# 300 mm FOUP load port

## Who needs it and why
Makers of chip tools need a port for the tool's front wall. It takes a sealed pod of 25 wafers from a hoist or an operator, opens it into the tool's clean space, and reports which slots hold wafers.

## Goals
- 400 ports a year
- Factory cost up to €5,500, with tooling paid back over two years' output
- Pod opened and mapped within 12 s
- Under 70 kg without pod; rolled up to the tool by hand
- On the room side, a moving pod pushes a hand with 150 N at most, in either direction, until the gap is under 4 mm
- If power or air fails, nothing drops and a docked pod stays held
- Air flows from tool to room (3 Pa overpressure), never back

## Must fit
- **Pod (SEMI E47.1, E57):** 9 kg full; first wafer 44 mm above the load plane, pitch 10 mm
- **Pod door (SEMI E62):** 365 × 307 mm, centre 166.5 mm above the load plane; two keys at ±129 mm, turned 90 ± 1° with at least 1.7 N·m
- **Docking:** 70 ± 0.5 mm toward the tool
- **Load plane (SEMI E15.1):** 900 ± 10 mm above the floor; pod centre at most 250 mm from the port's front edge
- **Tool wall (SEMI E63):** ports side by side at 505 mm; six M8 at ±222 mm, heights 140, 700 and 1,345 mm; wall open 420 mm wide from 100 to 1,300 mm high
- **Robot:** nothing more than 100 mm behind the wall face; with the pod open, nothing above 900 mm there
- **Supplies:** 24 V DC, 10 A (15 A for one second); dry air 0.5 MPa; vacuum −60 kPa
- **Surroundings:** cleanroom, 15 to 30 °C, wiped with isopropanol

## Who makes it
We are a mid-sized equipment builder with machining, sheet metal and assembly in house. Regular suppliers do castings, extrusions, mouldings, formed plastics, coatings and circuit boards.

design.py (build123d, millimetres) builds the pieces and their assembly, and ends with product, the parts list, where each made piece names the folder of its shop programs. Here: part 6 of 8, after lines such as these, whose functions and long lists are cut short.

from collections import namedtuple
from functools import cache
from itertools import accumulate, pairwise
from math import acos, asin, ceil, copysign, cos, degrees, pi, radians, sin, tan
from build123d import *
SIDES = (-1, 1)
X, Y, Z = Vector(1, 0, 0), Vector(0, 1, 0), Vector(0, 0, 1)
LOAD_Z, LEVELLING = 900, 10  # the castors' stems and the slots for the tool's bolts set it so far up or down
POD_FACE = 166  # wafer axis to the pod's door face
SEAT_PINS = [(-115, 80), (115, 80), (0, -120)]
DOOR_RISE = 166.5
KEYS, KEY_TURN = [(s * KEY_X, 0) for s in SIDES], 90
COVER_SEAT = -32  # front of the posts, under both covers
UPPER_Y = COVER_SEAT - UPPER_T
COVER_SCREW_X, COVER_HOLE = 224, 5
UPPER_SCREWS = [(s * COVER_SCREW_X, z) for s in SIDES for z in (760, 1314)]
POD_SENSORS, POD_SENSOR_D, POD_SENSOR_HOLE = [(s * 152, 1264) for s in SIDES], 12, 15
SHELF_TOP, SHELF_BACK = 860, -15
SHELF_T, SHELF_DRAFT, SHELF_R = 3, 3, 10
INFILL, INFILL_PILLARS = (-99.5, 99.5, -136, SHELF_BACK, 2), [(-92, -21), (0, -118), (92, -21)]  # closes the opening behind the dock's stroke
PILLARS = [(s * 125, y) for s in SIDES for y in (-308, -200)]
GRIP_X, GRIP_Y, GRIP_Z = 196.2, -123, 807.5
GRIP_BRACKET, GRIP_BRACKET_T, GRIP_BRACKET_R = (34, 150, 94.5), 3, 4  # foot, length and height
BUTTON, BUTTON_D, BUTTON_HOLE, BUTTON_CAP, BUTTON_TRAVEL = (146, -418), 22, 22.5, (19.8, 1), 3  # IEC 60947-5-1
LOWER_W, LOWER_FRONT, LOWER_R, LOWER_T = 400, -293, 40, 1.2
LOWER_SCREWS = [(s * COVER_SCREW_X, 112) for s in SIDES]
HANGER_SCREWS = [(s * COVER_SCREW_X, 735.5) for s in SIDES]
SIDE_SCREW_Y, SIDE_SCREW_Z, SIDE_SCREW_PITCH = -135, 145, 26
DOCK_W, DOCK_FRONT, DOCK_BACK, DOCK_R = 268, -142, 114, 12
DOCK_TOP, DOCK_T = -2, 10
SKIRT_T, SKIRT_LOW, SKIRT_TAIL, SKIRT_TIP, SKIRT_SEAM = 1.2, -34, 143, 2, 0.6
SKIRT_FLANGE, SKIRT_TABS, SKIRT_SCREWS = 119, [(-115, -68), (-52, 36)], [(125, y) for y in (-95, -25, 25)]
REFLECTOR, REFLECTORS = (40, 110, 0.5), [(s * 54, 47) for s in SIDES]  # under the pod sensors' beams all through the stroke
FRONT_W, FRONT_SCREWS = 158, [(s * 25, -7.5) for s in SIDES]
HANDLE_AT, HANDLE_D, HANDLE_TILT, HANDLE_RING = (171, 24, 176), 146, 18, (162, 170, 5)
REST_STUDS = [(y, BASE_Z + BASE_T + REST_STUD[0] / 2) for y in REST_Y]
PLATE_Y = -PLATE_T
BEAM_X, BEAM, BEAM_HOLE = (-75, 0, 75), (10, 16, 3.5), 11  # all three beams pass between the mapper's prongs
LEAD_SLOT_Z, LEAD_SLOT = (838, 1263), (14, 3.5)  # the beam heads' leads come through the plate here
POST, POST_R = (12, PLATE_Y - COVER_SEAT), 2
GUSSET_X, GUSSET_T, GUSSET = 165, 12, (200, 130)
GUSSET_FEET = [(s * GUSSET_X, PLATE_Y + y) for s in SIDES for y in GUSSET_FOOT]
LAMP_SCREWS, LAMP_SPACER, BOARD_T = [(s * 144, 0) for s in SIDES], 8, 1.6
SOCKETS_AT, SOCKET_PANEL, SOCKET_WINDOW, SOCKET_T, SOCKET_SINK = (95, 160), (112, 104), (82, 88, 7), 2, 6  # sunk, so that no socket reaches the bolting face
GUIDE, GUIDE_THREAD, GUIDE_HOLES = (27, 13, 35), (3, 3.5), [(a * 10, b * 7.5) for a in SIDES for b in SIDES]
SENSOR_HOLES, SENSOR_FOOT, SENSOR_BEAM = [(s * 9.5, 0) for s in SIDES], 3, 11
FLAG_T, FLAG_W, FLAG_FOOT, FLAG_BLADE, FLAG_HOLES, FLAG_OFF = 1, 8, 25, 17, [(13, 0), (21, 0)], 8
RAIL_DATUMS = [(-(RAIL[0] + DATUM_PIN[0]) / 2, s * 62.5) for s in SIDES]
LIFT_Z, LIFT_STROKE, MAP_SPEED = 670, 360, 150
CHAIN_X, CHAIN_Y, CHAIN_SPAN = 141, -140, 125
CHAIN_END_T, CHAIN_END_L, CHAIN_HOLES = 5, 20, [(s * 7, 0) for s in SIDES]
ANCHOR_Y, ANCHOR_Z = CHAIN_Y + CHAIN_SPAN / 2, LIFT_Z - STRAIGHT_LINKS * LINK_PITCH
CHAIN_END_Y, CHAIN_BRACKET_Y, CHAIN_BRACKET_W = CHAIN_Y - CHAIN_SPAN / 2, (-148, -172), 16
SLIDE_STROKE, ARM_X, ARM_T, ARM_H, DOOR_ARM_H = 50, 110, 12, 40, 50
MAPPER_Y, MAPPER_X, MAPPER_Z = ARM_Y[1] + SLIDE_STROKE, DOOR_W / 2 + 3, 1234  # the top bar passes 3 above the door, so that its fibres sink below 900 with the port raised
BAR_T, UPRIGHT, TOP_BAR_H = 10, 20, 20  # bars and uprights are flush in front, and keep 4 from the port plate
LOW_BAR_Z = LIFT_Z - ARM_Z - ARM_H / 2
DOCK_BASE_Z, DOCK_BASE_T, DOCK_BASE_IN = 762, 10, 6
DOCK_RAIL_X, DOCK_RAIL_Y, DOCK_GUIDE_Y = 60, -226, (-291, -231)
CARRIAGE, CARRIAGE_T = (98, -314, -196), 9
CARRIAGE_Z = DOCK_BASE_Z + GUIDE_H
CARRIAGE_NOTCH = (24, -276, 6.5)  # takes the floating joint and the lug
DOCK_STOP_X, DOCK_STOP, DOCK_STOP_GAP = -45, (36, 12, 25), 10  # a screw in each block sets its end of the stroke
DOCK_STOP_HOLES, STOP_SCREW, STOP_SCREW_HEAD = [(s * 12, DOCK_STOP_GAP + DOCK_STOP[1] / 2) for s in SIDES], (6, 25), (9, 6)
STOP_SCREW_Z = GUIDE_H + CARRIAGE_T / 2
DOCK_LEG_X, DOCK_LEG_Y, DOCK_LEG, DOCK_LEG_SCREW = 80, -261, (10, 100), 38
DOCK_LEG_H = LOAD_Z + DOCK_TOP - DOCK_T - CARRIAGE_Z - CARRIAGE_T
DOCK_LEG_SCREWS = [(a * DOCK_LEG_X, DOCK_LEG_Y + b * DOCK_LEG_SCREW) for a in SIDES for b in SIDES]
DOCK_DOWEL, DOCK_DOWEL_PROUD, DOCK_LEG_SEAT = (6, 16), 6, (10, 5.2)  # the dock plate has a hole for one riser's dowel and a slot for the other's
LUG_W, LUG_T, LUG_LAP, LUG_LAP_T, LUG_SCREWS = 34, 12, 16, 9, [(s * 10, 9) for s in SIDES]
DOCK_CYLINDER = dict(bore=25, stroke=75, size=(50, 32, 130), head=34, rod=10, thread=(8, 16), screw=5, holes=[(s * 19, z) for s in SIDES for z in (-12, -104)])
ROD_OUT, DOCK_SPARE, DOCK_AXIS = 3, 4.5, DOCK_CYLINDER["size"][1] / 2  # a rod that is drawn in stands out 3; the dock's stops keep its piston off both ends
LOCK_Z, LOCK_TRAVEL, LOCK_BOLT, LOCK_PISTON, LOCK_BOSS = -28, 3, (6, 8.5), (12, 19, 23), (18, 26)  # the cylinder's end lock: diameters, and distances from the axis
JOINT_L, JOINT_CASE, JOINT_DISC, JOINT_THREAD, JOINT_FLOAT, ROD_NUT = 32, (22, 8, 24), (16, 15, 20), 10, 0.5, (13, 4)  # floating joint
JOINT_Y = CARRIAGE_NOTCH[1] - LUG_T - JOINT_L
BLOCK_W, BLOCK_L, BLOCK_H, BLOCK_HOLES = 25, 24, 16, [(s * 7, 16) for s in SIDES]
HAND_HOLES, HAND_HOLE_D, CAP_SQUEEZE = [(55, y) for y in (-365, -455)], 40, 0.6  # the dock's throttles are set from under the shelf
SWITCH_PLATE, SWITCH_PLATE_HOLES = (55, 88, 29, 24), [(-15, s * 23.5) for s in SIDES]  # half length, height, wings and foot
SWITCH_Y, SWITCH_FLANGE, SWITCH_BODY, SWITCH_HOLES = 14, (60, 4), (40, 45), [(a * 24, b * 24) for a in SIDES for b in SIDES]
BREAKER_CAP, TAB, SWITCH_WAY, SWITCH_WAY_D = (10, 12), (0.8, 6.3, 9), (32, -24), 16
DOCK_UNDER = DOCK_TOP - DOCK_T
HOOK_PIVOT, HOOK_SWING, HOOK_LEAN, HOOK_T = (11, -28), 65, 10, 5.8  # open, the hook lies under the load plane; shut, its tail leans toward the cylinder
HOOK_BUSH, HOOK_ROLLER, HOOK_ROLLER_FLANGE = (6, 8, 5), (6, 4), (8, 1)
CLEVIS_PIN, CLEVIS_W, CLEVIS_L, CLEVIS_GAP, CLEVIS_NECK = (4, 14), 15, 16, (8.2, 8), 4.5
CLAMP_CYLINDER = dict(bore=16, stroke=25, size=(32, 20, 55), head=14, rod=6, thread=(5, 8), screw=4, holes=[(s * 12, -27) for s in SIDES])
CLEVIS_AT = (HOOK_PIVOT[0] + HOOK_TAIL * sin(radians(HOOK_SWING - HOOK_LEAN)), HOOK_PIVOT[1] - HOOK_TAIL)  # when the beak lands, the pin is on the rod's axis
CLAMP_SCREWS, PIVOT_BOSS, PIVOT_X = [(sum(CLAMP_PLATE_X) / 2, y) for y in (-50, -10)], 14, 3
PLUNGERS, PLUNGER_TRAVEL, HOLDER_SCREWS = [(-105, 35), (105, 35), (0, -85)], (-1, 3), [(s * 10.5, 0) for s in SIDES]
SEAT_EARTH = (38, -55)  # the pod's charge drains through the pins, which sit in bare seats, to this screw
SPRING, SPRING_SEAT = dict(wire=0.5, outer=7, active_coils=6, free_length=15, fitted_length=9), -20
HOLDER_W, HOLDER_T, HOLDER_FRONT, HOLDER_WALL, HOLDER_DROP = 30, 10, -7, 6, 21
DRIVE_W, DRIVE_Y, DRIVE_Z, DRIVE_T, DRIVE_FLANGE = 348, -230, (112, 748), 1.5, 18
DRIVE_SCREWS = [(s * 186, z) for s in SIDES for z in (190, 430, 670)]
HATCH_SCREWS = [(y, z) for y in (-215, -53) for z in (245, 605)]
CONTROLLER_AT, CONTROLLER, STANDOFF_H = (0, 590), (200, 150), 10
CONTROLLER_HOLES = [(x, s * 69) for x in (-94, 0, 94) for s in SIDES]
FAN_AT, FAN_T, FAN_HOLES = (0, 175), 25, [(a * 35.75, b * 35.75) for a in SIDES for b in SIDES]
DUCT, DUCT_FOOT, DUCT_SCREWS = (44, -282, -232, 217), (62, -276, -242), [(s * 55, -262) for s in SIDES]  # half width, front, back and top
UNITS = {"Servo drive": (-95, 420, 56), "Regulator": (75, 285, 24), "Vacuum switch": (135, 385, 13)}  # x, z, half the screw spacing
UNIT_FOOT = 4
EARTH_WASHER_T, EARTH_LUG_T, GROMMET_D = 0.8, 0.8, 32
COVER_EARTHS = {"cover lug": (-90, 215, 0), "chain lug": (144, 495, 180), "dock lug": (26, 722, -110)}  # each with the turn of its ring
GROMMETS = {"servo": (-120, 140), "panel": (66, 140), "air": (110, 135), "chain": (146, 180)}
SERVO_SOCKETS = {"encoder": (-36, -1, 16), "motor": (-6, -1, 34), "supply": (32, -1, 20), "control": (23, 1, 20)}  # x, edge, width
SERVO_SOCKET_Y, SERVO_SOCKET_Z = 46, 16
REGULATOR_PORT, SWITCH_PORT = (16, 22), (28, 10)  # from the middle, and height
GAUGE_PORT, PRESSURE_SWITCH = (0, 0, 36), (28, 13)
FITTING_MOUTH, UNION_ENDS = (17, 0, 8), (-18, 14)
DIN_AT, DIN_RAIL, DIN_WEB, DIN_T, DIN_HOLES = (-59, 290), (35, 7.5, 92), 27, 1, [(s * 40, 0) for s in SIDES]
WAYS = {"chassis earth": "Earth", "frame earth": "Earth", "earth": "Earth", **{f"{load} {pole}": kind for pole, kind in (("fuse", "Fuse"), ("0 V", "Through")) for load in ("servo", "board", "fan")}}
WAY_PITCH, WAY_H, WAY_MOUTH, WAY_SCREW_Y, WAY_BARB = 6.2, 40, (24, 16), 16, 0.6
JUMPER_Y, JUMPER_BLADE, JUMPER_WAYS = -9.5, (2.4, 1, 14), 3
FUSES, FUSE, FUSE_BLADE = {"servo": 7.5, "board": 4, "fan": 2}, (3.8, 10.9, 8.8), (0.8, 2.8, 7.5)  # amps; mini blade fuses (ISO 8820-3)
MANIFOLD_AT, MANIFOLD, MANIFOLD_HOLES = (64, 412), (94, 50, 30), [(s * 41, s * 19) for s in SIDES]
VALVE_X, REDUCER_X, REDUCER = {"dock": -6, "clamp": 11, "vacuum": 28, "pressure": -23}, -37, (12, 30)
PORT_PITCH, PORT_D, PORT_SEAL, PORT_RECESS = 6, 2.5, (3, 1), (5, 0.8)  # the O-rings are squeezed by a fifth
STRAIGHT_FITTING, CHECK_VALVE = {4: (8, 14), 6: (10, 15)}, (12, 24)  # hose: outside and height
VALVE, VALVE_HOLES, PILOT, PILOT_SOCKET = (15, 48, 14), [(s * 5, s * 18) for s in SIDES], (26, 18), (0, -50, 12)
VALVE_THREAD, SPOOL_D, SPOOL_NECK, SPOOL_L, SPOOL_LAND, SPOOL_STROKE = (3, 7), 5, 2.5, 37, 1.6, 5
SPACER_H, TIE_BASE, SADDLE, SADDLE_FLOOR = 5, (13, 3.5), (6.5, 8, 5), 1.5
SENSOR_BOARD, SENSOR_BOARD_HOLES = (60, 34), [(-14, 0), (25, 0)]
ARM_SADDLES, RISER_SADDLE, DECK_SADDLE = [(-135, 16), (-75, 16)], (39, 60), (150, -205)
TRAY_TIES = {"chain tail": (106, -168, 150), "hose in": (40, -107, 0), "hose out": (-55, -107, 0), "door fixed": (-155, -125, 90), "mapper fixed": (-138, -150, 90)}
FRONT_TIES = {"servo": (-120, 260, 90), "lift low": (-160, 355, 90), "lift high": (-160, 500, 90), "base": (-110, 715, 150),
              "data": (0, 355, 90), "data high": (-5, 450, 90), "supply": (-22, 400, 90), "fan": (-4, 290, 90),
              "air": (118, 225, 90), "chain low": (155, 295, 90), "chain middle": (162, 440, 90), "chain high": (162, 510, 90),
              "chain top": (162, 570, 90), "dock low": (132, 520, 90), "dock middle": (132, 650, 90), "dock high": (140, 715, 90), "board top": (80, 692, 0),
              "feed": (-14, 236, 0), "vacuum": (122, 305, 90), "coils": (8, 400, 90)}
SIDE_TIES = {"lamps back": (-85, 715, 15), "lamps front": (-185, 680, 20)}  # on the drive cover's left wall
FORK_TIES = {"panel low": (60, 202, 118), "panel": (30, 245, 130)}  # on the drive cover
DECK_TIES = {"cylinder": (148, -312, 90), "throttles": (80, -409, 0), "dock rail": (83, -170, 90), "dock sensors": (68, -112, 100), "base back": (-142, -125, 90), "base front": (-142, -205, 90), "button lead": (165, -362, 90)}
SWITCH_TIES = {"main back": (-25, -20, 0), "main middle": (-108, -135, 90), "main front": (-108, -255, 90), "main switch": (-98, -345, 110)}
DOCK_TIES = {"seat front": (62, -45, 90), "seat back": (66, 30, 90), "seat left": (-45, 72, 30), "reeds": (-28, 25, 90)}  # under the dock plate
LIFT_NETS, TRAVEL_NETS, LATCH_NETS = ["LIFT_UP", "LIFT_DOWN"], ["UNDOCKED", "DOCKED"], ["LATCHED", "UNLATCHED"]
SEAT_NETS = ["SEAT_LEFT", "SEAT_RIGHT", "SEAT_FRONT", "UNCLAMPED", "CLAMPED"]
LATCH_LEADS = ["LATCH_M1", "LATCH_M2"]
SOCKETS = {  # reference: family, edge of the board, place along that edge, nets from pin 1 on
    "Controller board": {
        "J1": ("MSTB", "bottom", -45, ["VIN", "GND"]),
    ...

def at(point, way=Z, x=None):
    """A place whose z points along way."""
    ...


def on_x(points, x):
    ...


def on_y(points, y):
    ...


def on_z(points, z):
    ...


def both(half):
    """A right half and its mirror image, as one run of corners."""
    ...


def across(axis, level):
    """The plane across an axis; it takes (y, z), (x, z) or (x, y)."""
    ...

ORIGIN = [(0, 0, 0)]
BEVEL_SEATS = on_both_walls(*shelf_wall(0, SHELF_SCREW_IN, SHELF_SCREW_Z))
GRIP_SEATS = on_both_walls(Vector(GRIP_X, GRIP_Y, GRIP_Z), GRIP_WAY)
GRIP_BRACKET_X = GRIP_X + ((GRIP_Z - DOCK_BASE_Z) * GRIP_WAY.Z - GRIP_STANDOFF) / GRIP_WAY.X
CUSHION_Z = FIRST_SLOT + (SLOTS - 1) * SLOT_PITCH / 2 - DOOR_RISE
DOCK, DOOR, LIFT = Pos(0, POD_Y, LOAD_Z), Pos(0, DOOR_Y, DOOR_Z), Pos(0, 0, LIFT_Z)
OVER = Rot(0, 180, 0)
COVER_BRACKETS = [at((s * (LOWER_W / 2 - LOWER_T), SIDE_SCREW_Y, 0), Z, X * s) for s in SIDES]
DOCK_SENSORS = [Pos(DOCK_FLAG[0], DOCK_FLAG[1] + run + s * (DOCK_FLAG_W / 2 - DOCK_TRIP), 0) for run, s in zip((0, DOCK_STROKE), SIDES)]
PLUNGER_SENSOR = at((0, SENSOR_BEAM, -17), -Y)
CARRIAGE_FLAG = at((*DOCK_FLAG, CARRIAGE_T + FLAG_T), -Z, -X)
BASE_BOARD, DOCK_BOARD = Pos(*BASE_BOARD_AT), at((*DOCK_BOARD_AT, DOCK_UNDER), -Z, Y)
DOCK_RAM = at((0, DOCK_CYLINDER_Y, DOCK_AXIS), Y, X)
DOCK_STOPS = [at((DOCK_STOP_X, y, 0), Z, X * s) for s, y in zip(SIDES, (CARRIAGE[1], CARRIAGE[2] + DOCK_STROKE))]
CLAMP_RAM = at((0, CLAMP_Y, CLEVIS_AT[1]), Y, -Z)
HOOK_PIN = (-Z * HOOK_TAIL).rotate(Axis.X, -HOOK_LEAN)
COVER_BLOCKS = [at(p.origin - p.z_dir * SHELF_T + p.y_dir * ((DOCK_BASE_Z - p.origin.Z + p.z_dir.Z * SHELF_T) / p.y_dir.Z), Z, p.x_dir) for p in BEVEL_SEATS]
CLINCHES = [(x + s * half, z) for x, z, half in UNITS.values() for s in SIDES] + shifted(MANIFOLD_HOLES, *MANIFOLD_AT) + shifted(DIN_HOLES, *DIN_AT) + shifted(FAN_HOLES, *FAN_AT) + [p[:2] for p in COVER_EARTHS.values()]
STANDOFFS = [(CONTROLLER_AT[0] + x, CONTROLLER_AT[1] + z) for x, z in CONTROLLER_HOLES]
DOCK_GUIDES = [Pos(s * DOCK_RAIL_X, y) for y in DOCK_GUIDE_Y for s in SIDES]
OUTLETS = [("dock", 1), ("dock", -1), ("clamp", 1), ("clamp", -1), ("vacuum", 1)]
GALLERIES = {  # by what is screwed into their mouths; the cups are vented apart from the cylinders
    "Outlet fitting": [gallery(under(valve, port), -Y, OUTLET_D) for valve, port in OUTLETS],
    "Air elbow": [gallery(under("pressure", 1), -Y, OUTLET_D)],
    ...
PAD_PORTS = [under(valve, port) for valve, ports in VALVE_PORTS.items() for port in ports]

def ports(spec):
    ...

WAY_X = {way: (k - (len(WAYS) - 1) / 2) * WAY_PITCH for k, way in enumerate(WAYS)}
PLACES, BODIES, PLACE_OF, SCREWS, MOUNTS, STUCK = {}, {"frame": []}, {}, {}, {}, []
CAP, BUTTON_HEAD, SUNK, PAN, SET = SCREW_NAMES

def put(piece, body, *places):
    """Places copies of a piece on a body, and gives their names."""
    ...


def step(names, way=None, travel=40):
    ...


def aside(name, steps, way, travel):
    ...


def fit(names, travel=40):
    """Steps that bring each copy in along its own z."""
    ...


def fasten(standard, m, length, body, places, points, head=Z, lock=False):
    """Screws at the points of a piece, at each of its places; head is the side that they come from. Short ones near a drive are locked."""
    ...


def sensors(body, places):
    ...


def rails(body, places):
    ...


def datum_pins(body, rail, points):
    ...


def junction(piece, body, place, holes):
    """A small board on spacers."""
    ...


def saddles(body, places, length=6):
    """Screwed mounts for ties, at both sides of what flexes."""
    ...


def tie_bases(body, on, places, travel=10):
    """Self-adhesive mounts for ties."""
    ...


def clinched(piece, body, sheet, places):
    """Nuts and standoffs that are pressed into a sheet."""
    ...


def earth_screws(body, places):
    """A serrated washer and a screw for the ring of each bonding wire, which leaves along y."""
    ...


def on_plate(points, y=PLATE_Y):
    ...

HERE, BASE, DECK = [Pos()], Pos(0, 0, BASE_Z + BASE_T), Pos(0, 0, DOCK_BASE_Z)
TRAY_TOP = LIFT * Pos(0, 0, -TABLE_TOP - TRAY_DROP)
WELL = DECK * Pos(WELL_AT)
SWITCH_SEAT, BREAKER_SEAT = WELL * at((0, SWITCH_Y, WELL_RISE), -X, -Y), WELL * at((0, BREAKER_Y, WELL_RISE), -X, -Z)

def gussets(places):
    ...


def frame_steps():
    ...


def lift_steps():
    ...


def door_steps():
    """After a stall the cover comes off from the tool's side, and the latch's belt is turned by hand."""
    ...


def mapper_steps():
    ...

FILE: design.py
def dock_drive_steps():
    f, carriage, ram = "frame", Pos(0, 0, CARRIAGE_Z), DECK * DOCK_RAM
    lug, joint = carriage * Pos(0, CARRIAGE_NOTCH[1]), DECK * at((0, JOINT_Y, DOCK_AXIS), Y)
    steps = gussets([DECK * Pos(s * GUSSET_X, PLATE_Y, -DOCK_BASE_T) * OVER for s in SIDES])
    deck = step(put("Dock base", f, DECK)) + tie_bases(f, "Dock base-1", {name: DECK * Location((x, y, 0), turn) for name, (x, y, turn) in SWITCH_TIES.items()})
    steps += aside("deck", deck, -Y, 220) + fit(put("Grip bracket", f, *[DECK * at((s * GRIP_BRACKET_X, GRIP_Y, 0), Z, X * s) for s in SIDES]))
    steps += fasten(CAP, 6, 25, f, [DECK], on_z(GUSSET_FEET, GRIP_BRACKET_T))
    steps += datum_pins(f, DECK * Pos(DOCK_RAIL_X, DOCK_RAIL_Y), RAIL_DATUMS) + rails(f, [DECK * Pos(s * DOCK_RAIL_X, DOCK_RAIL_Y) for s in SIDES])
    for pair in (DOCK_GUIDES[2:], DOCK_GUIDES[:2]):
        steps += step(put("Guide block 12", "dock", *[DECK * p for p in pair]), -Y, 110)
    steps += sensors(f, [DECK * p for p in DOCK_SENSORS])
    for k, stop in enumerate([DECK * p for p in DOCK_STOPS], 1):
        face = stop * at((0, 0, STOP_SCREW_Z), Y)
        screwed = step(put("Dock stop", f, stop)) + step(put("Stop screw", f, face), -Plane(face).z_dir, 25) + fit(put("Thin nut M6", f, face * Pos(0, 0, DOCK_STOP_GAP + DOCK_STOP[1])), 12)
        steps += aside(f"dock stop {k}", screwed, Z, 30) + fasten(CAP, 5, 35, f, [stop], on_z(DOCK_STOP_HOLES, DOCK_STOP[2]))
    truck = step(put("Dock carriage", "dock", carriage)) + fit(put("Dock riser", "dock", *[carriage * Pos(s * DOCK_LEG_X, DOCK_LEG_Y, CARRIAGE_T) for s in SIDES]))
    truck += fasten(SUNK, 5, 20, "dock", [carriage], on_z(DOCK_LEG_SCREWS, 0), -Z)
    truck += fit(put("Dock dowel", "dock", *[riser * Pos(0, 0, DOCK_LEG_H + DOCK_DOWEL_PROUD - DOCK_DOWEL[1]) for riser in PLACES["Dock riser"]]), 12)
    truck += step(put("Dock flag", "dock", carriage * CARRIAGE_FLAG), Z) + fasten(BUTTON_HEAD, 3, 6, "dock", [carriage * CARRIAGE_FLAG], on_z(FLAG_HOLES, 0), -Z, lock=True)
    steps += aside("dock carriage", truck, Z, 40) + fasten(CAP, 3, 12, "dock", [carriage * p for p in DOCK_GUIDES], on_z(GUIDE_HOLES, CARRIAGE_T))
    pusher = step(put("Dock cylinder", f, ram) + put("Dock piston rod", "dock", ram * Pos(0, 0, DOCK_SPARE)) + put("Dock lock bolt", "dock lock", ram * at((0, 0, LOCK_Z), Y)))
    pusher += fit(put("Throttle", f, *[ram * at(p, X, Z * s) for s, p in zip(SIDES, ports(DOCK_CYLINDER))]))
    pusher += fit(put("Rod nut", "dock", joint * Pos(0, 0, -ROD_NUT[1]))) + fit(put("Floating joint case", "dock", joint) + put("Floating joint stud", "dock", joint))
    pusher += step(put("Dock lug", "dock", lug), Y)
    steps += aside("dock cylinder", pusher, Z, 40) + fasten(CAP, 5, 40, f, [ram], on_y(DOCK_CYLINDER["holes"], -DOCK_AXIS), -Y) + fasten(CAP, 4, 16, "dock", [lug], on_z(LUG_SCREWS, CARRIAGE_T + LUG_LAP_T))
    steps += junction("Sensor board", f, DECK * BASE_BOARD, SENSOR_BOARD_HOLES) + fit(put("Hole cap", f, *[DECK * at(p, -Z) for p in on_z(HAND_HOLES, -DOCK_BASE_T)]), 15)
    well = step(put("Switch plate", f, WELL)) + fit(clinched("Clinch nut", f, "Switch plate-1", [SWITCH_SEAT * at(p, -Z) for p in on_z(SWITCH_HOLES, -SOCKET_T)]), 10)
    well += fit(put("Main switch", f, SWITCH_SEAT) + put("Main switch handle", "main switch", SWITCH_SEAT), 50) + fasten(PAN, 4, 10, f, [SWITCH_SEAT], on_z(SWITCH_HOLES, SWITCH_FLANGE[1]))
    well += step(put("Circuit breaker", f, BREAKER_SEAT) + put("Breaker button", "breaker", BREAKER_SEAT * Pos(0, 0, BREAKER_CAP[1])), X) + fit(put("Thin nut M12", f, BREAKER_SEAT))
    steps += aside("switch well", well, Z, 40) + fasten(CAP, 4, 10, f, [WELL], on_z(SWITCH_PLATE_HOLES, SOCKET_T), lock=True)
    steps += saddles(f, {"deck": DECK * at((*DECK_SADDLE, 0), Z, Y)}) + tie_bases(f, "Dock base-1", {name: DECK * Location((x, y, 0), turn) for name, (x, y, turn) in DECK_TIES.items()})
    steps += saddles("dock", {"riser": PLACE_OF["Dock riser-2"] * at((DOCK_LEG[0] / 2, *RISER_SADDLE), X)})
    steps += fit(put("Cover block", f, *COVER_BLOCKS)) + fasten(CAP, 4, 25, f, COVER_BLOCKS, on_z(BLOCK_HOLES, BLOCK_H))
    return steps + fit(put("Pillar", f, *[DECK * Pos(p) for p in on_z(PILLARS + INFILL_PILLARS, 0)]), 150)


FAN, MANIFOLD_SEAT = on_plate([FAN_AT, MANIFOLD_AT], DRIVE_Y)
SPOOLS = {"dock": ("Dock", 0), "clamp": ("Air", 1), "vacuum": ("Vacuum", -1), "pressure": ("Pressure", 1)}  # and where each rests: at an end, or in the middle
SPOOL_RANGES = {valve: (0, SPOOL_STROKE) if s else (-SPOOL_STROKE / 2, SPOOL_STROKE / 2) for valve, (kind, s) in SPOOLS.items()}
VALVES = {valve: f"{kind} valve-1" for valve, (kind, s) in SPOOLS.items()}


def manifold_steps():
    f, top = "frame", MANIFOLD[2]
    steps = step(put("Manifold", f, MANIFOLD_SEAT))
    for piece, galleries in GALLERIES.items():
        steps += fit(put(piece, f, *[MANIFOLD_SEAT * at(mouth, -way, Z if "elbow" in piece else None) for mouth, way, *sizes in galleries]), 10)
    steps += fit(put("Port seal", f, *[MANIFOLD_SEAT * Pos(x, y, top - PORT_RECESS[1] / 2) for x, y, level in PAD_PORTS]), 10)
    for valve, x in VALVE_X.items():
        pad, (kind, s) = MANIFOLD_SEAT * Pos(x, 0, top), SPOOLS[valve]
        steps += step(put(f"{kind} valve", f, pad) + put(f"{kind} spool", f"{valve} valve", pad * at((0, s * SPOOL_STROKE / 2, VALVE[2] / 2), Y)), -Y, 20)
        steps += fasten(CAP, 3, 20, f, [pad], on_z(VALVE_HOLES, VALVE[2]))
    return aside("manifold", steps, -Y, 40) + fasten(CAP, 4, 35, f, [MANIFOLD_SEAT], on_z(MANIFOLD_HOLES, top))


def terminal_steps():
    """One jumper bar feeds the three fuses, the other joins the three 0 V; the earth terminals meet through the rail."""
    f, (rail,) = "frame", on_plate([DIN_AT], DRIVE_Y)
    steps = fit(put("DIN rail", f, rail)) + fasten(CAP, 4, 6, f, [rail], on_z(DIN_HOLES, DIN_T))
    for way, kind in WAYS.items():
        MOUNTS[way], = put(f"{kind} terminal", f, rail * Pos(WAY_X[way], 0))
        steps += fit([MOUNTS[way]], 20)
    steps += fit(put("End clamp", f, *[rail * Pos(s * (len(WAYS) + 1) / 2 * WAY_PITCH, 0) for s in SIDES]), 20)
    steps += fit(put("Jumper bar", f, *[rail * Pos(WAY_X[way], JUMPER_Y, WAY_H) for way in ("board fuse", "board 0 V")]), 20)
    return steps + fit([name for load, amps in FUSES.items() for name in put(f"Blade fuse {amps} A", f, rail * Pos(WAY_X[f"{load} fuse"], 0, WAY_H))], 20)


def electrics_steps():
    f, inside = "frame", DRIVE_Y + DRIVE_T
    controller, hatches = on_plate([CONTROLLER_AT], inside - STANDOFF_H), []
    steps = step(put("Drive cover", f, Pos())) + fit(clinched("Clinch nut", f, "Drive cover-1", [at(p, Y) for p in on_y(CLINCHES, inside)]), 10)
    for s in SIDES:
        steps += fit(clinched("Clinch nut", f, "Drive cover-1", [at(p, X * -s) for p in on_x(HATCH_SCREWS, s * (DRIVE_W / 2 - DRIVE_T))]), 10)
        hatches += [{"put": put("Drive hatch", f, Pos((s * (DRIVE_W + DRIVE_T) - DRIVE_T) / 2, 0)), "path": [[0, 0, 10], [s * 12, 0, 0], [0, -280, 0]]}]
        hatches += fasten(BUTTON_HEAD, 4, 6, f, HERE, on_x(HATCH_SCREWS, s * (DRIVE_W / 2 + DRIVE_T)), X * s)
    steps += step(clinched("Standoff", f, "Drive cover-1", on_plate(STANDOFFS, inside)), Y, 15) + fit(put("Grommet", f, *on_plate(GROMMETS.values(), inside)), 10)
    steps += fit(put("Controller board", f, *controller)) + fasten(BUTTON_HEAD, 3, 6, f, controller, on_z(CONTROLLER_HOLES, BOARD_T))
    for name, (x, z, half) in UNITS.items():
        place = on_plate([(x, z)], DRIVE_Y)
        steps += fit(put(name, f, *place)) + fasten(CAP, 4, 8, f, place, [(s * half, 0, UNIT_FOOT) for s in SIDES])
    steps += fit(put("Pressure switch", f, PLACE_OF["Regulator-1"] * Pos(GAUGE_PORT)), 10) + manifold_steps() + terminal_steps()
    steps += tie_bases(f, "Drive cover-1", {name: at((x, DRIVE_Y, z), -Y) * Rot(0, 0, turn) for name, (x, z, turn) in FORK_TIES.items()})
    steps += fit(put("Fan", f, FAN) + put("Fan rotor", "fan", FAN)) + fasten(CAP, 4, 30, f, [FAN], on_z(FAN_HOLES, FAN_T))
    steps += earth_screws(f, {name: at((x, DRIVE_Y, z), -Y) * Rot(0, 0, turn) for name, (x, z, turn) in COVER_EARTHS.items()})
    steps = aside("electrics", steps, -Y, 290) + fasten(BUTTON_HEAD, 4, 8, f, on_plate(DRIVE_SCREWS), [(0, 0, DRIVE_T)]) + hatches
    return steps + step(put("Fan duct", f, Pos()), -Y, 60) + fasten(BUTTON_HEAD, 4, 8, f, [BASE], on_z(DUCT_SCREWS, DRIVE_T))


def infill_steps():
    infill = Pos(0, 0, SHELF_TOP)
    return fit(put("Shelf infill", "frame", infill), 45) + fasten(SUNK, 4, 10, "frame", [infill], INFILL_PILLARS)


def cover_steps():
    f, flange, button = "frame", COVER_SEAT - LOWER_T, Pos(*BUTTON, SHELF_TOP)
    lower = step(put("Lower cover", f, Pos()))
    for s in SIDES:
        lower += step(clinched("Rest stud", f, "Lower cover-1", [at(p, X * -s) for p in on_x(REST_STUDS, s * LOWER_W / 2)]), X * s, 10)
    steps = aside("lower cover", lower, -Y, 300) + fit(put("Earth washer", f, *on_plate(LOWER_SCREWS, flange)), 10)
    steps += fasten(PAN, 4, 10, f, on_plate(LOWER_SCREWS, flange), [(0, 0, EARTH_WASHER_T)])
    steps += fit(put("Cover washer", f, *on_plate(HANGER_SCREWS, flange))) + fasten(BUTTON_HEAD, 5, 12, f, on_plate(HANGER_SCREWS, flange), [(0, 0, 1.2)])
    steps += fasten(PAN, 4, 8, f, COVER_BRACKETS, [(LOWER_T, s * SIDE_SCREW_PITCH / 2, SIDE_SCREW_Z) for s in SIDES], X)
    steps += fit(put("Grip", f, *[seat.location for seat in GRIP_SEATS]))  # the shelf cover slides off over them
    shelf = step(put("Shelf cover", f, Pos()))
    shelf += fit(put("Operator button", f, button) + put("Operator button cap", "button", button * Pos(0, 0, BUTTON_CAP[1]))) + fit(put("Operator button nut", f, button * at((0, 0, -SHELF_T), -Z)))
    steps += aside("shelf", shelf, -Y, 480)
    steps += fasten(PAN, 4, 10, f, [p.location for p in BEVEL_SEATS] + [Pos(p) for p in on_z(PILLARS, SHELF_TOP)], ORIGIN)
    steps += [{"put": put("Upper cover", f, Pos()), "path": [[0, -28, 0], [0, 0, 100], [0, -60, 0]]}]
    return steps + fasten(PAN, 4, 10, f, on_plate(UPPER_SCREWS, UPPER_Y), ORIGIN)


HOOK = DOCK * Pos(0, *HOOK_PIVOT)
PLUNGER_SEATS = [DOCK * Pos(p) for p in on_z(PLUNGERS, 0)]


def dock_top_steps():
    d, ram, clevis = "dock", DOCK * CLAMP_RAM, DOCK * Pos(0, *CLEVIS_AT)
    opened = HOOK * Rot(HOOK_SWING, 0, 0)
    pins, holders = [DOCK * Pos(p) for p in on_z(SEAT_PINS, 0)], [p * Pos(0, 0, DOCK_UNDER) for p in PLUNGER_SEATS]
    steps = step(put("Dock plate", d, DOCK)) + fit(put("Locating pin", d, *pins)) + fasten(CAP, 4, 10, d, pins, [(0, 0, DOCK_UNDER)], -Z, lock=True)
    for k, (seat, holder) in enumerate(zip(PLUNGER_SEATS, holders), 1):
        switch = step(put("Plunger holder", d, holder)) + sensors(d, [holder * PLUNGER_SENSOR])
        switch += fit(put("Plunger spring", d, seat * Pos(0, 0, SPRING_SEAT))) + fit(put("Plunger", f"plunger {k}", seat))
        steps += aside(f"presence switch {k}", switch, -Z, 25)
    steps += fasten(CAP, 3, 16, d, holders, on_z(HOLDER_SCREWS, -HOLDER_T), -Z)
    clamp = step(put("Clamp cylinder", d, ram) + put("Clamp piston rod", "clamp", ram * Pos(0, 0, CLAMP_CYLINDER["stroke"])))
    clamp += fit(put("Throttle", d, *[ram * at(p, X, -Y) for p in ports(CLAMP_CYLINDER)])) + step(put("Clevis", "clamp", clevis), Y)
    hook = step(put("Clamp hook", "hook", opened)) + fit(put("Hook bush", "hook", HOOK * at((-HOOK_BUSH[2] / 2, 0, 0), X)), 10)
    hook += fit(put("Clevis pin", "hook", opened * at(HOOK_PIN - X * CLEVIS_PIN[1] / 2, X)), 15)
    hook += fit(put("Hook roller", "hook", *[opened * at(HOOK_PIN + X * s * HOOK_T / 2, X * s) for s in SIDES]), 10)
    clamp += aside("hook", hook, Z, 20)
    clamp += step(put("Clamp bracket", d, DOCK), X) + fasten(CAP, 4, 30, d, [ram], on_y(CLAMP_CYLINDER["holes"], 10), Y) + fit(put("Hook pivot screw", d, HOOK * at((PIVOT_X, 0, 0), -X)))
    steps += aside("clamp", clamp, -Z, 35) + fasten(SUNK, 5, 20, d, [DOCK], on_z(CLAMP_SCREWS, DOCK_TOP))
    steps += junction("Sensor board", d, DOCK * DOCK_BOARD, SENSOR_BOARD_HOLES) + earth_screws(d, {"seat lug": DOCK * at((*SEAT_EARTH, DOCK_UNDER), -Z, -X)})
    steps += tie_bases(d, "Dock plate-1", {name: DOCK * at((x, y, DOCK_UNDER), -Z, X.rotate(Axis.Z, turn)) for name, (x, y, turn) in DOCK_TIES.items()})
    steps += fit(put("Reflector", d, *[DOCK * Pos(p) for p in on_z(REFLECTORS, DOCK_TOP)]), 10)
    steps += fit(put("Dock skirt left", d, DOCK) + put("Dock skirt right", d, DOCK)) + fasten(BUTTON_HEAD, 3, 6, d, [DOCK], on_z(both(SKIRT_SCREWS), DOCK_TOP), lock=True)
    steps += step(put("Dock front", d, DOCK * Pos(0, DOCK_FRONT + SKIRT_T)), -Y) + fasten(PAN, 4, 10, d, [DOCK], on_y(FRONT_SCREWS, DOCK_FRONT), -Y)
    return aside("dock top", steps, Z, 90) + fasten(CAP, 5, 16, d, HERE, on_z(DOCK_LEG_SCREWS, LOAD_Z + DOCK_TOP - DOCK_LEG_SEAT[1]))


POD_DOOR_SEAT = DOCK * Pos(0, POD_FACE, DOOR_RISE)
POD_GEARS = {side: POD_DOOR_SEAT * Pos(key) for side, key in zip(("left", "right"), on_y(KEYS, 0))}
POD_BARS = {f"{side} {end} bar": (side, gear * turn) for side, gear in POD_GEARS.items() for end, turn in (("upper", Pos()), ("lower", OVER))}


def pod_steps():
    bar = Y * cos(radians(HANDLE_TILT)) + Z * sin(radians(HANDLE_TILT))
    names = [n for piece in ("Pod base", "Pod skirt", "Pod shell", "Pod flange", "Pod rack left", "Pod rack right") for n in put(piece, "pod", DOCK)]
    names += put("Pod handle", "pod", *[DOCK * at((s * HANDLE_AT[0], *HANDLE_AT[1:]), X * s, bar) for s in SIDES])
    names += put("Pod door", "pod door", POD_DOOR_SEAT) + put("Pod gasket", "pod door", POD_DOOR_SEAT) + put("Pod cushion", "pod door", POD_DOOR_SEAT * Pos(0, 0, CUSHION_Z))
    for side, place in POD_GEARS.items():
        names += put("Pod latch cover", "pod door", place) + put("Pod latch gear", f"{side} gear", place)
    for body, (side, place) in POD_BARS.items():
        names += put("Pod latch bar", body, place)
    return step(names, Z)


ORDER = frame_steps() + lift_steps() + door_steps() + mapper_steps() + dock_drive_steps() + electrics_steps() + infill_steps() + dock_top_steps() + cover_steps() + pod_steps()


CORE_COLOURS = ["white", "brown", "green", "yellow", "grey", "pink", "blue", "red", "black", "violet", "grey-pink", "red-blue", "white-green", "brown-green", "white-yellow", "yellow-brown"]  # DIN 47100
CONTROL, DECKED, CLOSED, BOND = "Controller board-1", "Pillar-4", "@electrics", "0.5 mm2 silicone green-yellow"


def on_copy(copy, point, way=Z):
    """A point and a direction of a piece, as its copy stands."""
    place = Plane(PLACE_OF[copy] * at(point, way))
    return place.origin, place.z_dir


def end(copy, by, point, out, row=None, pins=None, **more):
    found = {"on": copy, "by": by, **dict(zip(("at", "out"), on_copy(copy, point, out))), **more}
    if row:
        found["row"] = on_copy(copy, point, row)[1]
    if pins:
        found["pins"] = {str(pin): on_copy(copy, p)[0] for pin, p in pins.items()}
    return found


def plug(copy, ref, **more):
    return {"board": copy, "ref": ref, **more}


def pins_of(socket):
    """The pin of each net in a board's socket."""
    return {net: pin for pin, net in enumerate(SOCKETS[socket["board"].rpartition("-")[0]][socket["ref"]][3], 1) if net}


def ties(d, *names):
    """Ties round a bundle of diameter d, on the mounts or at the slots of these names."""
    holds = {}
    for name in names:
        if name in MOUNTS:
            copy = MOUNTS[name]
            point, along = on_copy(copy, (0, 0, TIE_BASE[1] + d / 2) if "base" in copy else (SADDLE[0], 0, SADDLE[2] + d / 2), X)
        else:
            slots, copy, sheet = next(found for found in ((FRONT_TIES, "Drive cover-1", across(Y, DRIVE_Y - d / 2)), (SIDE_TIES, "Drive cover-1", across(X, -(DRIVE_W + d) / 2)),
                                                          (TRAY_TIES, "Lift tray-1", across(Z, TRAY_TOP.position.Z + d / 2))) if name in found[0])
            u, v, turn = slots[name]
            point, along = sheet.from_local_coords((u, v)), sheet.x_dir * cos(radians(turn)) + sheet.y_dir * sin(radians(turn))
        holds[name] = {"tie": copy, "at": point, "along": along, **({"after": CLOSED} if copy == "Drive cover-1" or name in FORK_TIES else {})}
    return holds


def cable(kind, d, first, second, cores, colours=CORE_COLOURS):
    """cores: net, pin at the first end, pin at the second, amps."""
    return {"kind": kind, "d": d, "from": first, "to": second, "cores": [[net, str(a), str(b), colour, amps] for (net, a, b, amps), colour in zip(cores, colours)]}


def straight(socket, amps):
    """Cores that join like pins."""
    return [(net, pin, pin, amps) for net, pin in pins_of(socket).items()]


def singles(ends, socket, unit, size, amps, colours=CORE_COLOURS):
    """Wires from a board's socket to the like pins of a unit."""
    return [[net, f"{socket}.{pin}", f"{unit}.{pin}", f"{size} {colour}", amps] for (net, pin), colour in zip(pins_of(ends[socket]).items(), colours)]


def hose(first, second, d=4):
    return {"kind": {4: "PU hose 4x2.5", 6: "PU hose 6x4"}[d], "d": d, "from": first, "to": second}


def taut(holds, *names):
    """A stretch that runs straight from hold to hold."""
    return [names[0], *[item for a, b in pairwise(names) for item in (ceil(round((Vector(holds[a]["at"]) - holds[b]["at"]).length, 1)), b)]]


def harness(name, after, runs, ends=None, holds=None, cables=(), wires=(), leads=None):
    """leads: the cable that a sensor comes with, as its end, its plug and its diameter; the plug's name in the runs is the lead's with "plug"."""
    ends, cables = dict(ends or {}), list(cables)
    for key, (unit, socket, d) in (leads or {}).items():
        ends |= {key: unit, f"{key} plug": {**socket, "keyed": "marker sleeve, and a lead cut to reach its own socket"}}
        cables.append(cable("3x0.08 robot cable", d, key, f"{key} plug", straight(socket, 0.02), ("brown", "black", "blue")))
    return {"name": name, "after": after, "ends": ends, "holds": holds or {}, "runs": runs, "cables": cables, "wires": list(wires)}


def slot_lead(k, s, copy, ref, **more):
    return end(f"Slot sensor-{k}", "lead", (s * 13, 0, SENSOR_FOOT / 2), X * s), plug(copy, ref, **more), 2.8


def beam_lead(k, copy, ref, **more):
    return end(f"Window beam sensor-{k}", "lead", (0, BEAM[1], -BEAM[2] / 2), Y), plug(copy, ref, **more), 2.4


def lug(name, **more):
    return {name: end(MOUNTS[name], "ring M4", (0, 0, EARTH_WASHER_T), Y, Z, **more)}


def fitting(copy, s=1):
    return end(copy, "fitting", (s * FITTING_MOUTH[0], *FITTING_MOUTH[1:]), X * s)


def outlet(valve, port):
    return f"Outlet fitting-{OUTLETS.index((valve, port)) + 1}"


def valve_port(valve, port):
    return end(outlet(valve, port), "fitting", (0, 0, STRAIGHT_FITTING[4][1]), Z)


def through(grommet, dx=0, dz=0):
    return GROMMETS[grommet][0] + dx, DRIVE_Y, GROMMETS[grommet][1] + dz


def window_wiring():
    lamps, (low, high), found = "Lamp board-1", LEAD_SLOT_Z, []
    for k, (x, side, drop, reach) in enumerate(zip(BEAM_X, ("left", "middle", "right"), (69, 56, 69), (90, 63, 80))):
        found.append(harness(f"Beam receiver {side}", "@lamp strip", [["receiver", 53, (x, -2, high - 12), (x, -8, high), "receiver plug"]], leads={"receiver": beam_lead(2 * k + 2, lamps, f"J{k + 3}")}))
        found.append(harness(f"Beam emitter {side}", "@lamp strip", [["emitter", 30, "groove", drop, (x, -8, low), f"emitter {side}", reach, "emitter plug"]],
                             holds=ties(2.4, f"emitter {side}") | {"groove": {"by": "tape", "on": "Port plate-1", "at": (x, 1.2 - BEAM[2], low + 25), "along": Z}},
                             leads={"emitter": beam_lead(2 * k + 1, "Sensor board-1", f"J{k + 1}", after=DECKED)}))
    for k, (s, side, ref) in enumerate(zip(SIDES, ("left", "right"), ("J2", "J6")), 1):
        found.append(harness(f"Pod sensor {side}", "@lamp strip", [["eye", 50, "eye plug"]], leads={"eye": (end(f"Pod sensor-{k}", "lead", (-s * POD_SENSOR_D / 2, 0, 3), X * -s), plug(lamps, ref), 2.8)}))
    ends, d = {"lamps": plug(lamps, "J1"), "lamp plug": plug(CONTROL, "J13")}, 5.4
    taped = {f"post {k}": {"by": "tape", "on": "Post-1", "at": ((POST[0] + d) / 2 - COVER_SCREW_X, -16, z), "along": Z} for k, z in enumerate(range(1215, 774, -110), 1)}
    run = ["lamps", 65, "lamps top", 62, *taut(taped, *taped), 125, (-208, -17, 741), (-188, -30, 727), "lamps back", 107, "lamps front", 148, (-178, -234, 655), "lamp plug"]
    return found + [harness("Lamps", CLOSED, [run], ends, ties(d, "lamps top", "lamps back", "lamps front") | taped, [cable("16x0.08 cable", d, "lamps", "lamp plug", straight(ends["lamps"], 0.2))])]


def table_wiring():
    lift, laid, found = "Lift board-1", "@lift tray", []
    for k, s, name, (coils, coil_way), (counts, count_way) in (
            (1, -1, "Door", ("J9", [152, (-59, -199, 675), (-40, -198, 610)]), ("J8", [154, (-64, -207, 675), (-59, -200, 610)])),
            (2, -1, "Mapper", ("J10", [105, (36, -206, 616), (5, -203, 600)]), ("J11", [108, (40, -217, 614), (15, -208, 595)]))):
        for part, ref, way, point, size, colours, amps in (("motor", coils, coil_way, (s * 21, 0, -30), "AWG24", ("black", "green", "blue", "red"), 1.5),
                                                           ("encoder", counts, count_way, (s * 17, 0, -43), "AWG28", ("red", "yellow", "white", "black"), 0.03)):
            ends = {f"{name} {part}": end(f"Slide motor-{k}", "lead", point, X * s, Y), "board": plug(lift, ref, keyed="marker sleeve")}
            found.append(harness(f"{name} {part}", laid, [{"via": [f"{name} {part}", *way, "board"], "cover": "twisted"}], ends, wires=singles(ends, "board", f"{name} {part}", size, amps, colours)))
    return found + [
        harness("Door sensors", laid, [["shut", 33, "door sensors", 129, (-68, -195, 670), "shut plug"], ["open", 85, (-88, -125, 681), "door sensors", 134, (-73, -200, 670), "open plug"]],
                holds=ties(4.8, "door sensors"), leads={"shut": slot_lead(3, -1, lift, "J7"), "open": slot_lead(4, -1, lift, "J6")}),
        harness("Mapper sensors", laid, [["in", 33, "mapper sensors", 135, (60, -203, 620), "in plug"], ["back", 85, (88, -125, 659), "mapper sensors", 120, (62, -197, 618), "back plug"]],
                holds=ties(4.8, "mapper sensors"), leads={"in": slot_lead(5, -1, lift, "J12"), "back": slot_lead(6, -1, lift, "J13")})]


def mapper_wiring():
    laid, amplifier, bar, back, d = "@mapper frame", "Fibre amplifier-1", "Mapper low bar-1", MAPPER_Y + BAR_T, 2.2
    holds = {"arm end": {"tie": "Slide arm-2", "at": (-ARM_X - ARM_T / 2 - 1.5, MAPPER_Y - 20, LOW_BAR_Z - ARM_H / 2 - 1.5), "along": Y}, "low bar": {"tie": bar, "at": (-70, back + 1.4, LOW_BAR_Z - 15), "along": X}}
    runs = [["amplifier plug", 54, "mapper fixed", 166, (-130, -178, 608), "mapper loop", 60, "mapper arm", 63, (-122, 10, 618), "arm end", 72, (-105, 62, 606), "low bar", 36, "amplifier"],
            ["mapper feed lug", 36, "mapper fixed"], ["arm end", 41, "mapper lug"]]
    found = [harness("Mapper amplifier", laid, runs, lug("mapper feed lug") | lug("mapper lug"), ties(4.2, "mapper fixed", "mapper loop", "mapper arm") | holds,
                     wires=[["PE", "mapper feed lug.1", "mapper lug.1", BOND]], leads={"amplifier": (end(amplifier, "lead", (-35, 9, 5), -X), plug("Lift board-1", "J5"), 2.8)})]
    for k, (s, side) in enumerate(zip(SIDES, ("left", "right")), 1):
        along = {f"bar {n}": {"tie": bar, "at": (s * x, back + d / 2, LOW_BAR_Z), "along": X} for n, x in enumerate((95, 150), 1)}
        upward = {f"upright {n}": {"by": "tape", "on": f"Mapper upright-{k}", "at": (s * (MAPPER_X + BAR_T / 2), MAPPER_Y + UPRIGHT + d / 2, z), "along": Z} for n, z in enumerate(range(710, 1199, 122), 1)}
        over = {"top bar": {"tie": "Mapper top bar-1", "at": (s * 153, back + 0.5, MAPPER_Z + (TOP_BAR_H + d) / 2 + 0.5), "along": (s, 0.25, -0.15)}}
        rise = Y.rotate(Axis.X, 17)
        ends = {"port": end(amplifier, "spring", (s * 35, 0, 5), X * s), "head": {"on": f"Fibre head-{k}", "by": "lead", "at": PLACE_OF[f"Fibre head-{k}"].position + X * s * 2.5 + rise * 3.2, "out": rise}}
        found.append(harness(f"Mapper fibre {side}", laid, [["port", 59, *taut(along, *along), 112, *taut(upward, *upward), 75, "top bar", 65, (s * 128, 51, MAPPER_Z + 13), "head"]], ends, along | upward | over,
                             [{"kind": "plastic fibre", "d": d, "from": "port", "to": "head"}]))
    return found

def chain_wiring():
    """Controller to lift board through the chain, and on to the door; the vacuum hose and the bonding wire go all the way."""
    lift, switch = "Lift board-1", "Vacuum switch-1"
    ends = {"signals": plug(CONTROL, "J7", after=CLOSED), "mapper coils": plug(CONTROL, "J8", after=CLOSED), "door coils": plug(CONTROL, "J9", after=CLOSED),
            "lift signals": plug(lift, "J1"), "lift door": plug(lift, "J2"), "lift mapper": plug(lift, "J3"), "onward": plug(lift, "J4"), "door board": plug("Door board-1", "J1"),
            "suction": end(switch, "fitting", (0, -SWITCH_PORT[0], SWITCH_PORT[1]), -Y, after=CLOSED), "cups": fitting("Vacuum tee-1", -1)}
    ends |= lug("chain lug", after=CLOSED) | lug("table lug") | lug("door lug")
    d = 12.8
    holds = ties(d, "chain high", "chain middle", "chain low", "chain tail") | ties(5.6, "chain top") | ties(5.2, "hose in", "hose out") | ties(8.4, "door fixed", "door loop", "door arm", "leg low", "leg high", "door inlet")
    holds |= {"gusset": {"tie": "Gusset-2", "at": (GUSSET_X - (GUSSET_T + d) / 2, -100, 181), "along": (0, 0.85, 0.52)},
              "comb": {"tie": "Cable chain foot-1", "at": (CHAIN_X, ANCHOR_Y - CHAIN_END_T - d / 2, ANCHOR_Z - 16), "along": Z},
              "moving comb": {"tie": "Cable chain end-1", "at": (CHAIN_X, CHAIN_END_Y + CHAIN_END_T + d / 2, LIFT_Z - 16), "along": Z}}
    runs = [["signals", 95, (135, -245, 556), *taut(holds, "chain high", "chain middle", "chain low")],
            {"via": ["chain low", 270, (150, -256, 220), through("chain"), "gusset", 308, (146, -68, 260), "comb"], "cover": "ties"},
            ["mapper coils", 130, (135, -245, 592), "chain high"], ["door coils", 105, *taut(holds, "chain top", "chain high")], ["switch plug", 80, (135, -244, 537), "chain high"],
            ["switch", 48, "chain middle"], ["chain lug", 50, "chain middle"], ["suction", 69, "chain low"],
            {"via": ["comb", 395, "moving comb"], "chain": True},
            ["moving comb", 100, (135, -187, 603), "chain tail", 79, "lift signals"], ["chain tail", 67, "lift door"], ["chain tail", 63, "lift mapper"], ["chain tail", 55, "table lug"],
            ["chain tail", 100, (75, -125, 586), "hose in", 95, "hose out", 125, (-125, -95, 586), "door fixed"], ["onward", 130, (-118, -75, 591), "door fixed"],
            {"via": ["door fixed", 245, (-144, -212, 646), "door loop"], "cover": "braid"},
            ["door loop", 61, "door arm", 130, (-126, -10, 709), (-127, 15, 730), *taut(holds, "leg low", "leg high"), 79, "door inlet", 105, (-136, 13, 960), "door board"],
            ["door inlet", 90, (-134, 12, 952), (-116, 16, 970), "cups"], ["door inlet", 80, "door lug"]]
    cables = [cable("16x0.08 screened robot cable", 5.8, "signals", "lift signals", straight(ends["signals"], 0.15)),  # at the controller its screen is crimped in with the 0 V core
              cable("6x0.25 robot cable", 5.6, "door coils", "lift door", straight(ends["door coils"], 1.5)),
              cable("4x0.25 robot cable", 4.8, "mapper coils", "lift mapper", straight(ends["mapper coils"], 1.5)),
              cable("10x0.14 robot cable", 5.3, "onward", "door board", [(net, a, b, 0.85 if net in LATCH_LEADS else amps) for net, a, b, amps in straight(ends["onward"], 0.05)]),
              hose("suction", "cups")]
    bonds = [["PE", f"{far} lug.1", "table lug.1", BOND] for far in ("chain", "door")]
    return [harness("Lift and door", "@port door", runs, ends, holds, cables, bonds, leads={"switch": (end(switch, "lead", (4, 22, 21), Y), plug(CONTROL, "J6", after=CLOSED), 2.8)})]


def door_wiring():
    door, laid = "Door board-1", "@port door"
    ends = {"latch motor": end("Latch motor-1", "lead", (0, 0, -80), -Z), "latch plug": plug(door, "J2")}
    return [harness("Latch motor", laid, [["latch motor", 95, (70, 16, 1156), "latch high", 84, "latch low", 85, "latch middle", 85, "latch plug"]], ends, ties(4.4, "latch high", "latch low", "latch middle"),
                    [cable("6x0.14 cable", 4.4, "latch motor", "latch plug", [(net, a, b, 0.85 if net in LATCH_LEADS else amps) for net, a, b, amps in straight(ends["latch plug"], 0.03)])]),
            harness("Latched sensor", laid, [["latched", 38, "latched plug"]], leads={"latched": slot_lead(7, -1, door, "J4")}),
            harness("Unlatched sensor", laid, [["unlatched", 95, "unlatched plug"]], leads={"unlatched": slot_lead(8, -1, door, "J3")}),
            harness("Upper cup", laid, [["tee", 95, "cup middle", 115, "cup low", 69, "cup high", 80, (110, 14, 1150), "elbow"]], {"tee": fitting("Vacuum tee-1"), "elbow": fitting("Vacuum elbow-1")},
                    ties(4, "cup middle", "cup low", "cup high"), [hose("tee", "elbow")])]


def gathered(socket, ports):
    """Cores from a sensor board's cable socket to the controller; ports: the input that each line comes in at."""
    pins = pins_of(socket)
    return [("+24V", 1, pins["+24V"], 0.1), ("GND", 8, pins["GND"], 0.1), *[(f"IN{port}>{net}", port + 1, pins[net], 0.01) for net, port in ports]]


def dock_wiring():
    base, top, skirted = "Sensor board-1", "Sensor board-2", "Dock skirt left-1"
    travel = {"base board": plug(base, "J7"), "travel": plug(CONTROL, "J12")}
    reeds = {f"reed {k}": end("Clamp cylinder-1", "lead", (-8, CLAMP_CYLINDER["size"][1] / 2, z), Y) for k, z in ((4, -10), (5, -45))}
    ends = {"seat": plug(CONTROL, "J11"), "dock board": plug(top, "J7"), "start": plug(CONTROL, "J10"), "button": end("Operator button-1", "JST XH 2", (0, 0, -32), -Z, X)}
    ends |= lug("dock lug") | lug("seat lug")
    for k, (valve, port) in enumerate((("dock", 1), ("dock", -1), ("clamp", -1), ("clamp", 1)), 1):
        ends |= {f"valve {k}": valve_port(valve, port), f"throttle {k}": fitting(f"Throttle-{k}")}
    runs = [["valve 1", 115, "dock low", 130, "dock middle", 66, "dock high", 105, (148, -248, 752), "deck"], ["valve 2", 115, "dock low"], ["valve 3", 100, "dock low"], ["valve 4", 100, "dock low"],
            ["seat", 75, "board top", 75, "dock high"], ["start", 55, "board top"], ["dock lug", 55, "board top"],
            ["dock high", 110, (145, -262, 758), "cylinder", 135, "throttles", 68, "throttle 1"], ["throttles", 68, "throttle 2"],
            ["cylinder", 56, "button lead", 135, "button"],
            {"via": ["deck", 185, (122, -140, 807), "riser"], "cover": "braid"},
            ["riser", 125, (80, -262, 832), "throttle 3"], ["riser", 140, (80, -270, 826), "throttle 4"], ["riser", 150, (76, -268, 848), (42, -255, 862), "dock board"],
            ["riser", 135, (78, -274, 856), "seat lug"]]
    cables = [cable("7x0.08 robot cable", 4, "dock board", "seat", gathered(ends["seat"], zip(SEAT_NETS, (6, 3, 1, 4, 5)))),
              cable("2x0.14 cable", 3.5, "button", "start", straight(ends["start"], 0.01)), *[hose(f"valve {k}", f"throttle {k}") for k in range(1, 5)]]
    return [
        harness("Dock sensors", DECKED, [["undocked", 46, (81, -197, 764), "dock rail", 65, "dock sensors", 90, (50, -92, 770), "undocked plug"], ["docked", 33, "dock sensors", 75, (52, -90, 774), "docked plug"]],
                holds=ties(2.8, "dock rail") | ties(4.8, "dock sensors"), leads={"undocked": slot_lead(9, -1, base, "J5"), "docked": slot_lead(10, -1, base, "J6")}),
        harness("Dock base", CLOSED, [["base board", 145, "base back", 80, "base front", 105, (-140, -248, 752), "base", 110, "travel"]], travel, ties(3.9, "base back", "base front", "base"),
                [cable("4x0.14 cable", 3.9, "base board", "travel", gathered(travel["travel"], zip(TRAVEL_NETS, (5, 6))))]),
        harness("Dock", CLOSED, runs, ends, ties(9.6, "dock low", "dock middle") | ties(11.8, "dock high") | ties(8.6, "deck", "riser", "cylinder") | ties(6.8, "throttles", "board top") | ties(3.5, "button lead"), cables,
                [["PE", "dock lug.1", "seat lug.1", BOND]]),
        harness("Seat sensor left", skirted, [["left seat", 59, "seat left", 75, "left seat plug"]], holds=ties(2.8, "seat left"), leads={"left seat": slot_lead(11, 1, top, "J6")}),
        harness("Seat sensor right", skirted, [["right seat", 70, "right seat plug"]], leads={"right seat": slot_lead(12, -1, top, "J3")}),
        harness("Seat sensor front", skirted, [["front seat", 70, "seat front", 76, "seat back", 54, (74, -190, 880), "front seat plug"]], holds=ties(2.8, "seat front", "seat back"), leads={"front seat": slot_lead(13, 1, top, "J1")}),
        harness("Reed switches", skirted, [["reed 4", 80, "reeds", 80, "reed plug 4"], ["reed 5", 100, "reeds", 90, "reed plug 5"]],
                reeds | {f"reed plug {k}": plug(top, f"J{k}", keyed="marker sleeve") for k in (4, 5)}, ties(4.4, "reeds"),
                [cable("2x0.08 cable", 2.6, f"reed {k}", f"reed plug {k}", [(f"IN{k}", 1, 2, 0.01), ("GND", 2, 3, 0.01)], ("brown", "blue")) for k in (4, 5)])]


def terminals(s, *ways, **more):
    """The upper or lower clamps of these terminals; the supply comes in below."""
    return {way: end(MOUNTS[way], "ferrule", (0, s * WAY_MOUTH[0], WAY_MOUTH[1]), Y * s, **more) for way in ways}


def servo_socket(name, by, **more):
    x, s, w = SERVO_SOCKETS[name]
    return end("Servo drive-1", by, (x, s * SERVO_SOCKET_Y, SERVO_SOCKET_Z), Y * s, X, **more)


def solder_cups(copy, count, pins):
    row = (count + 1) // 2
    return end(copy, "solder", (0, 0, -9), -Z, X, {pin: (2.77 * (pin - (row + 1) / 2 - (pin > row) * count / 2), 1.42 * (-1) ** (pin > row), -9) for pin in pins})
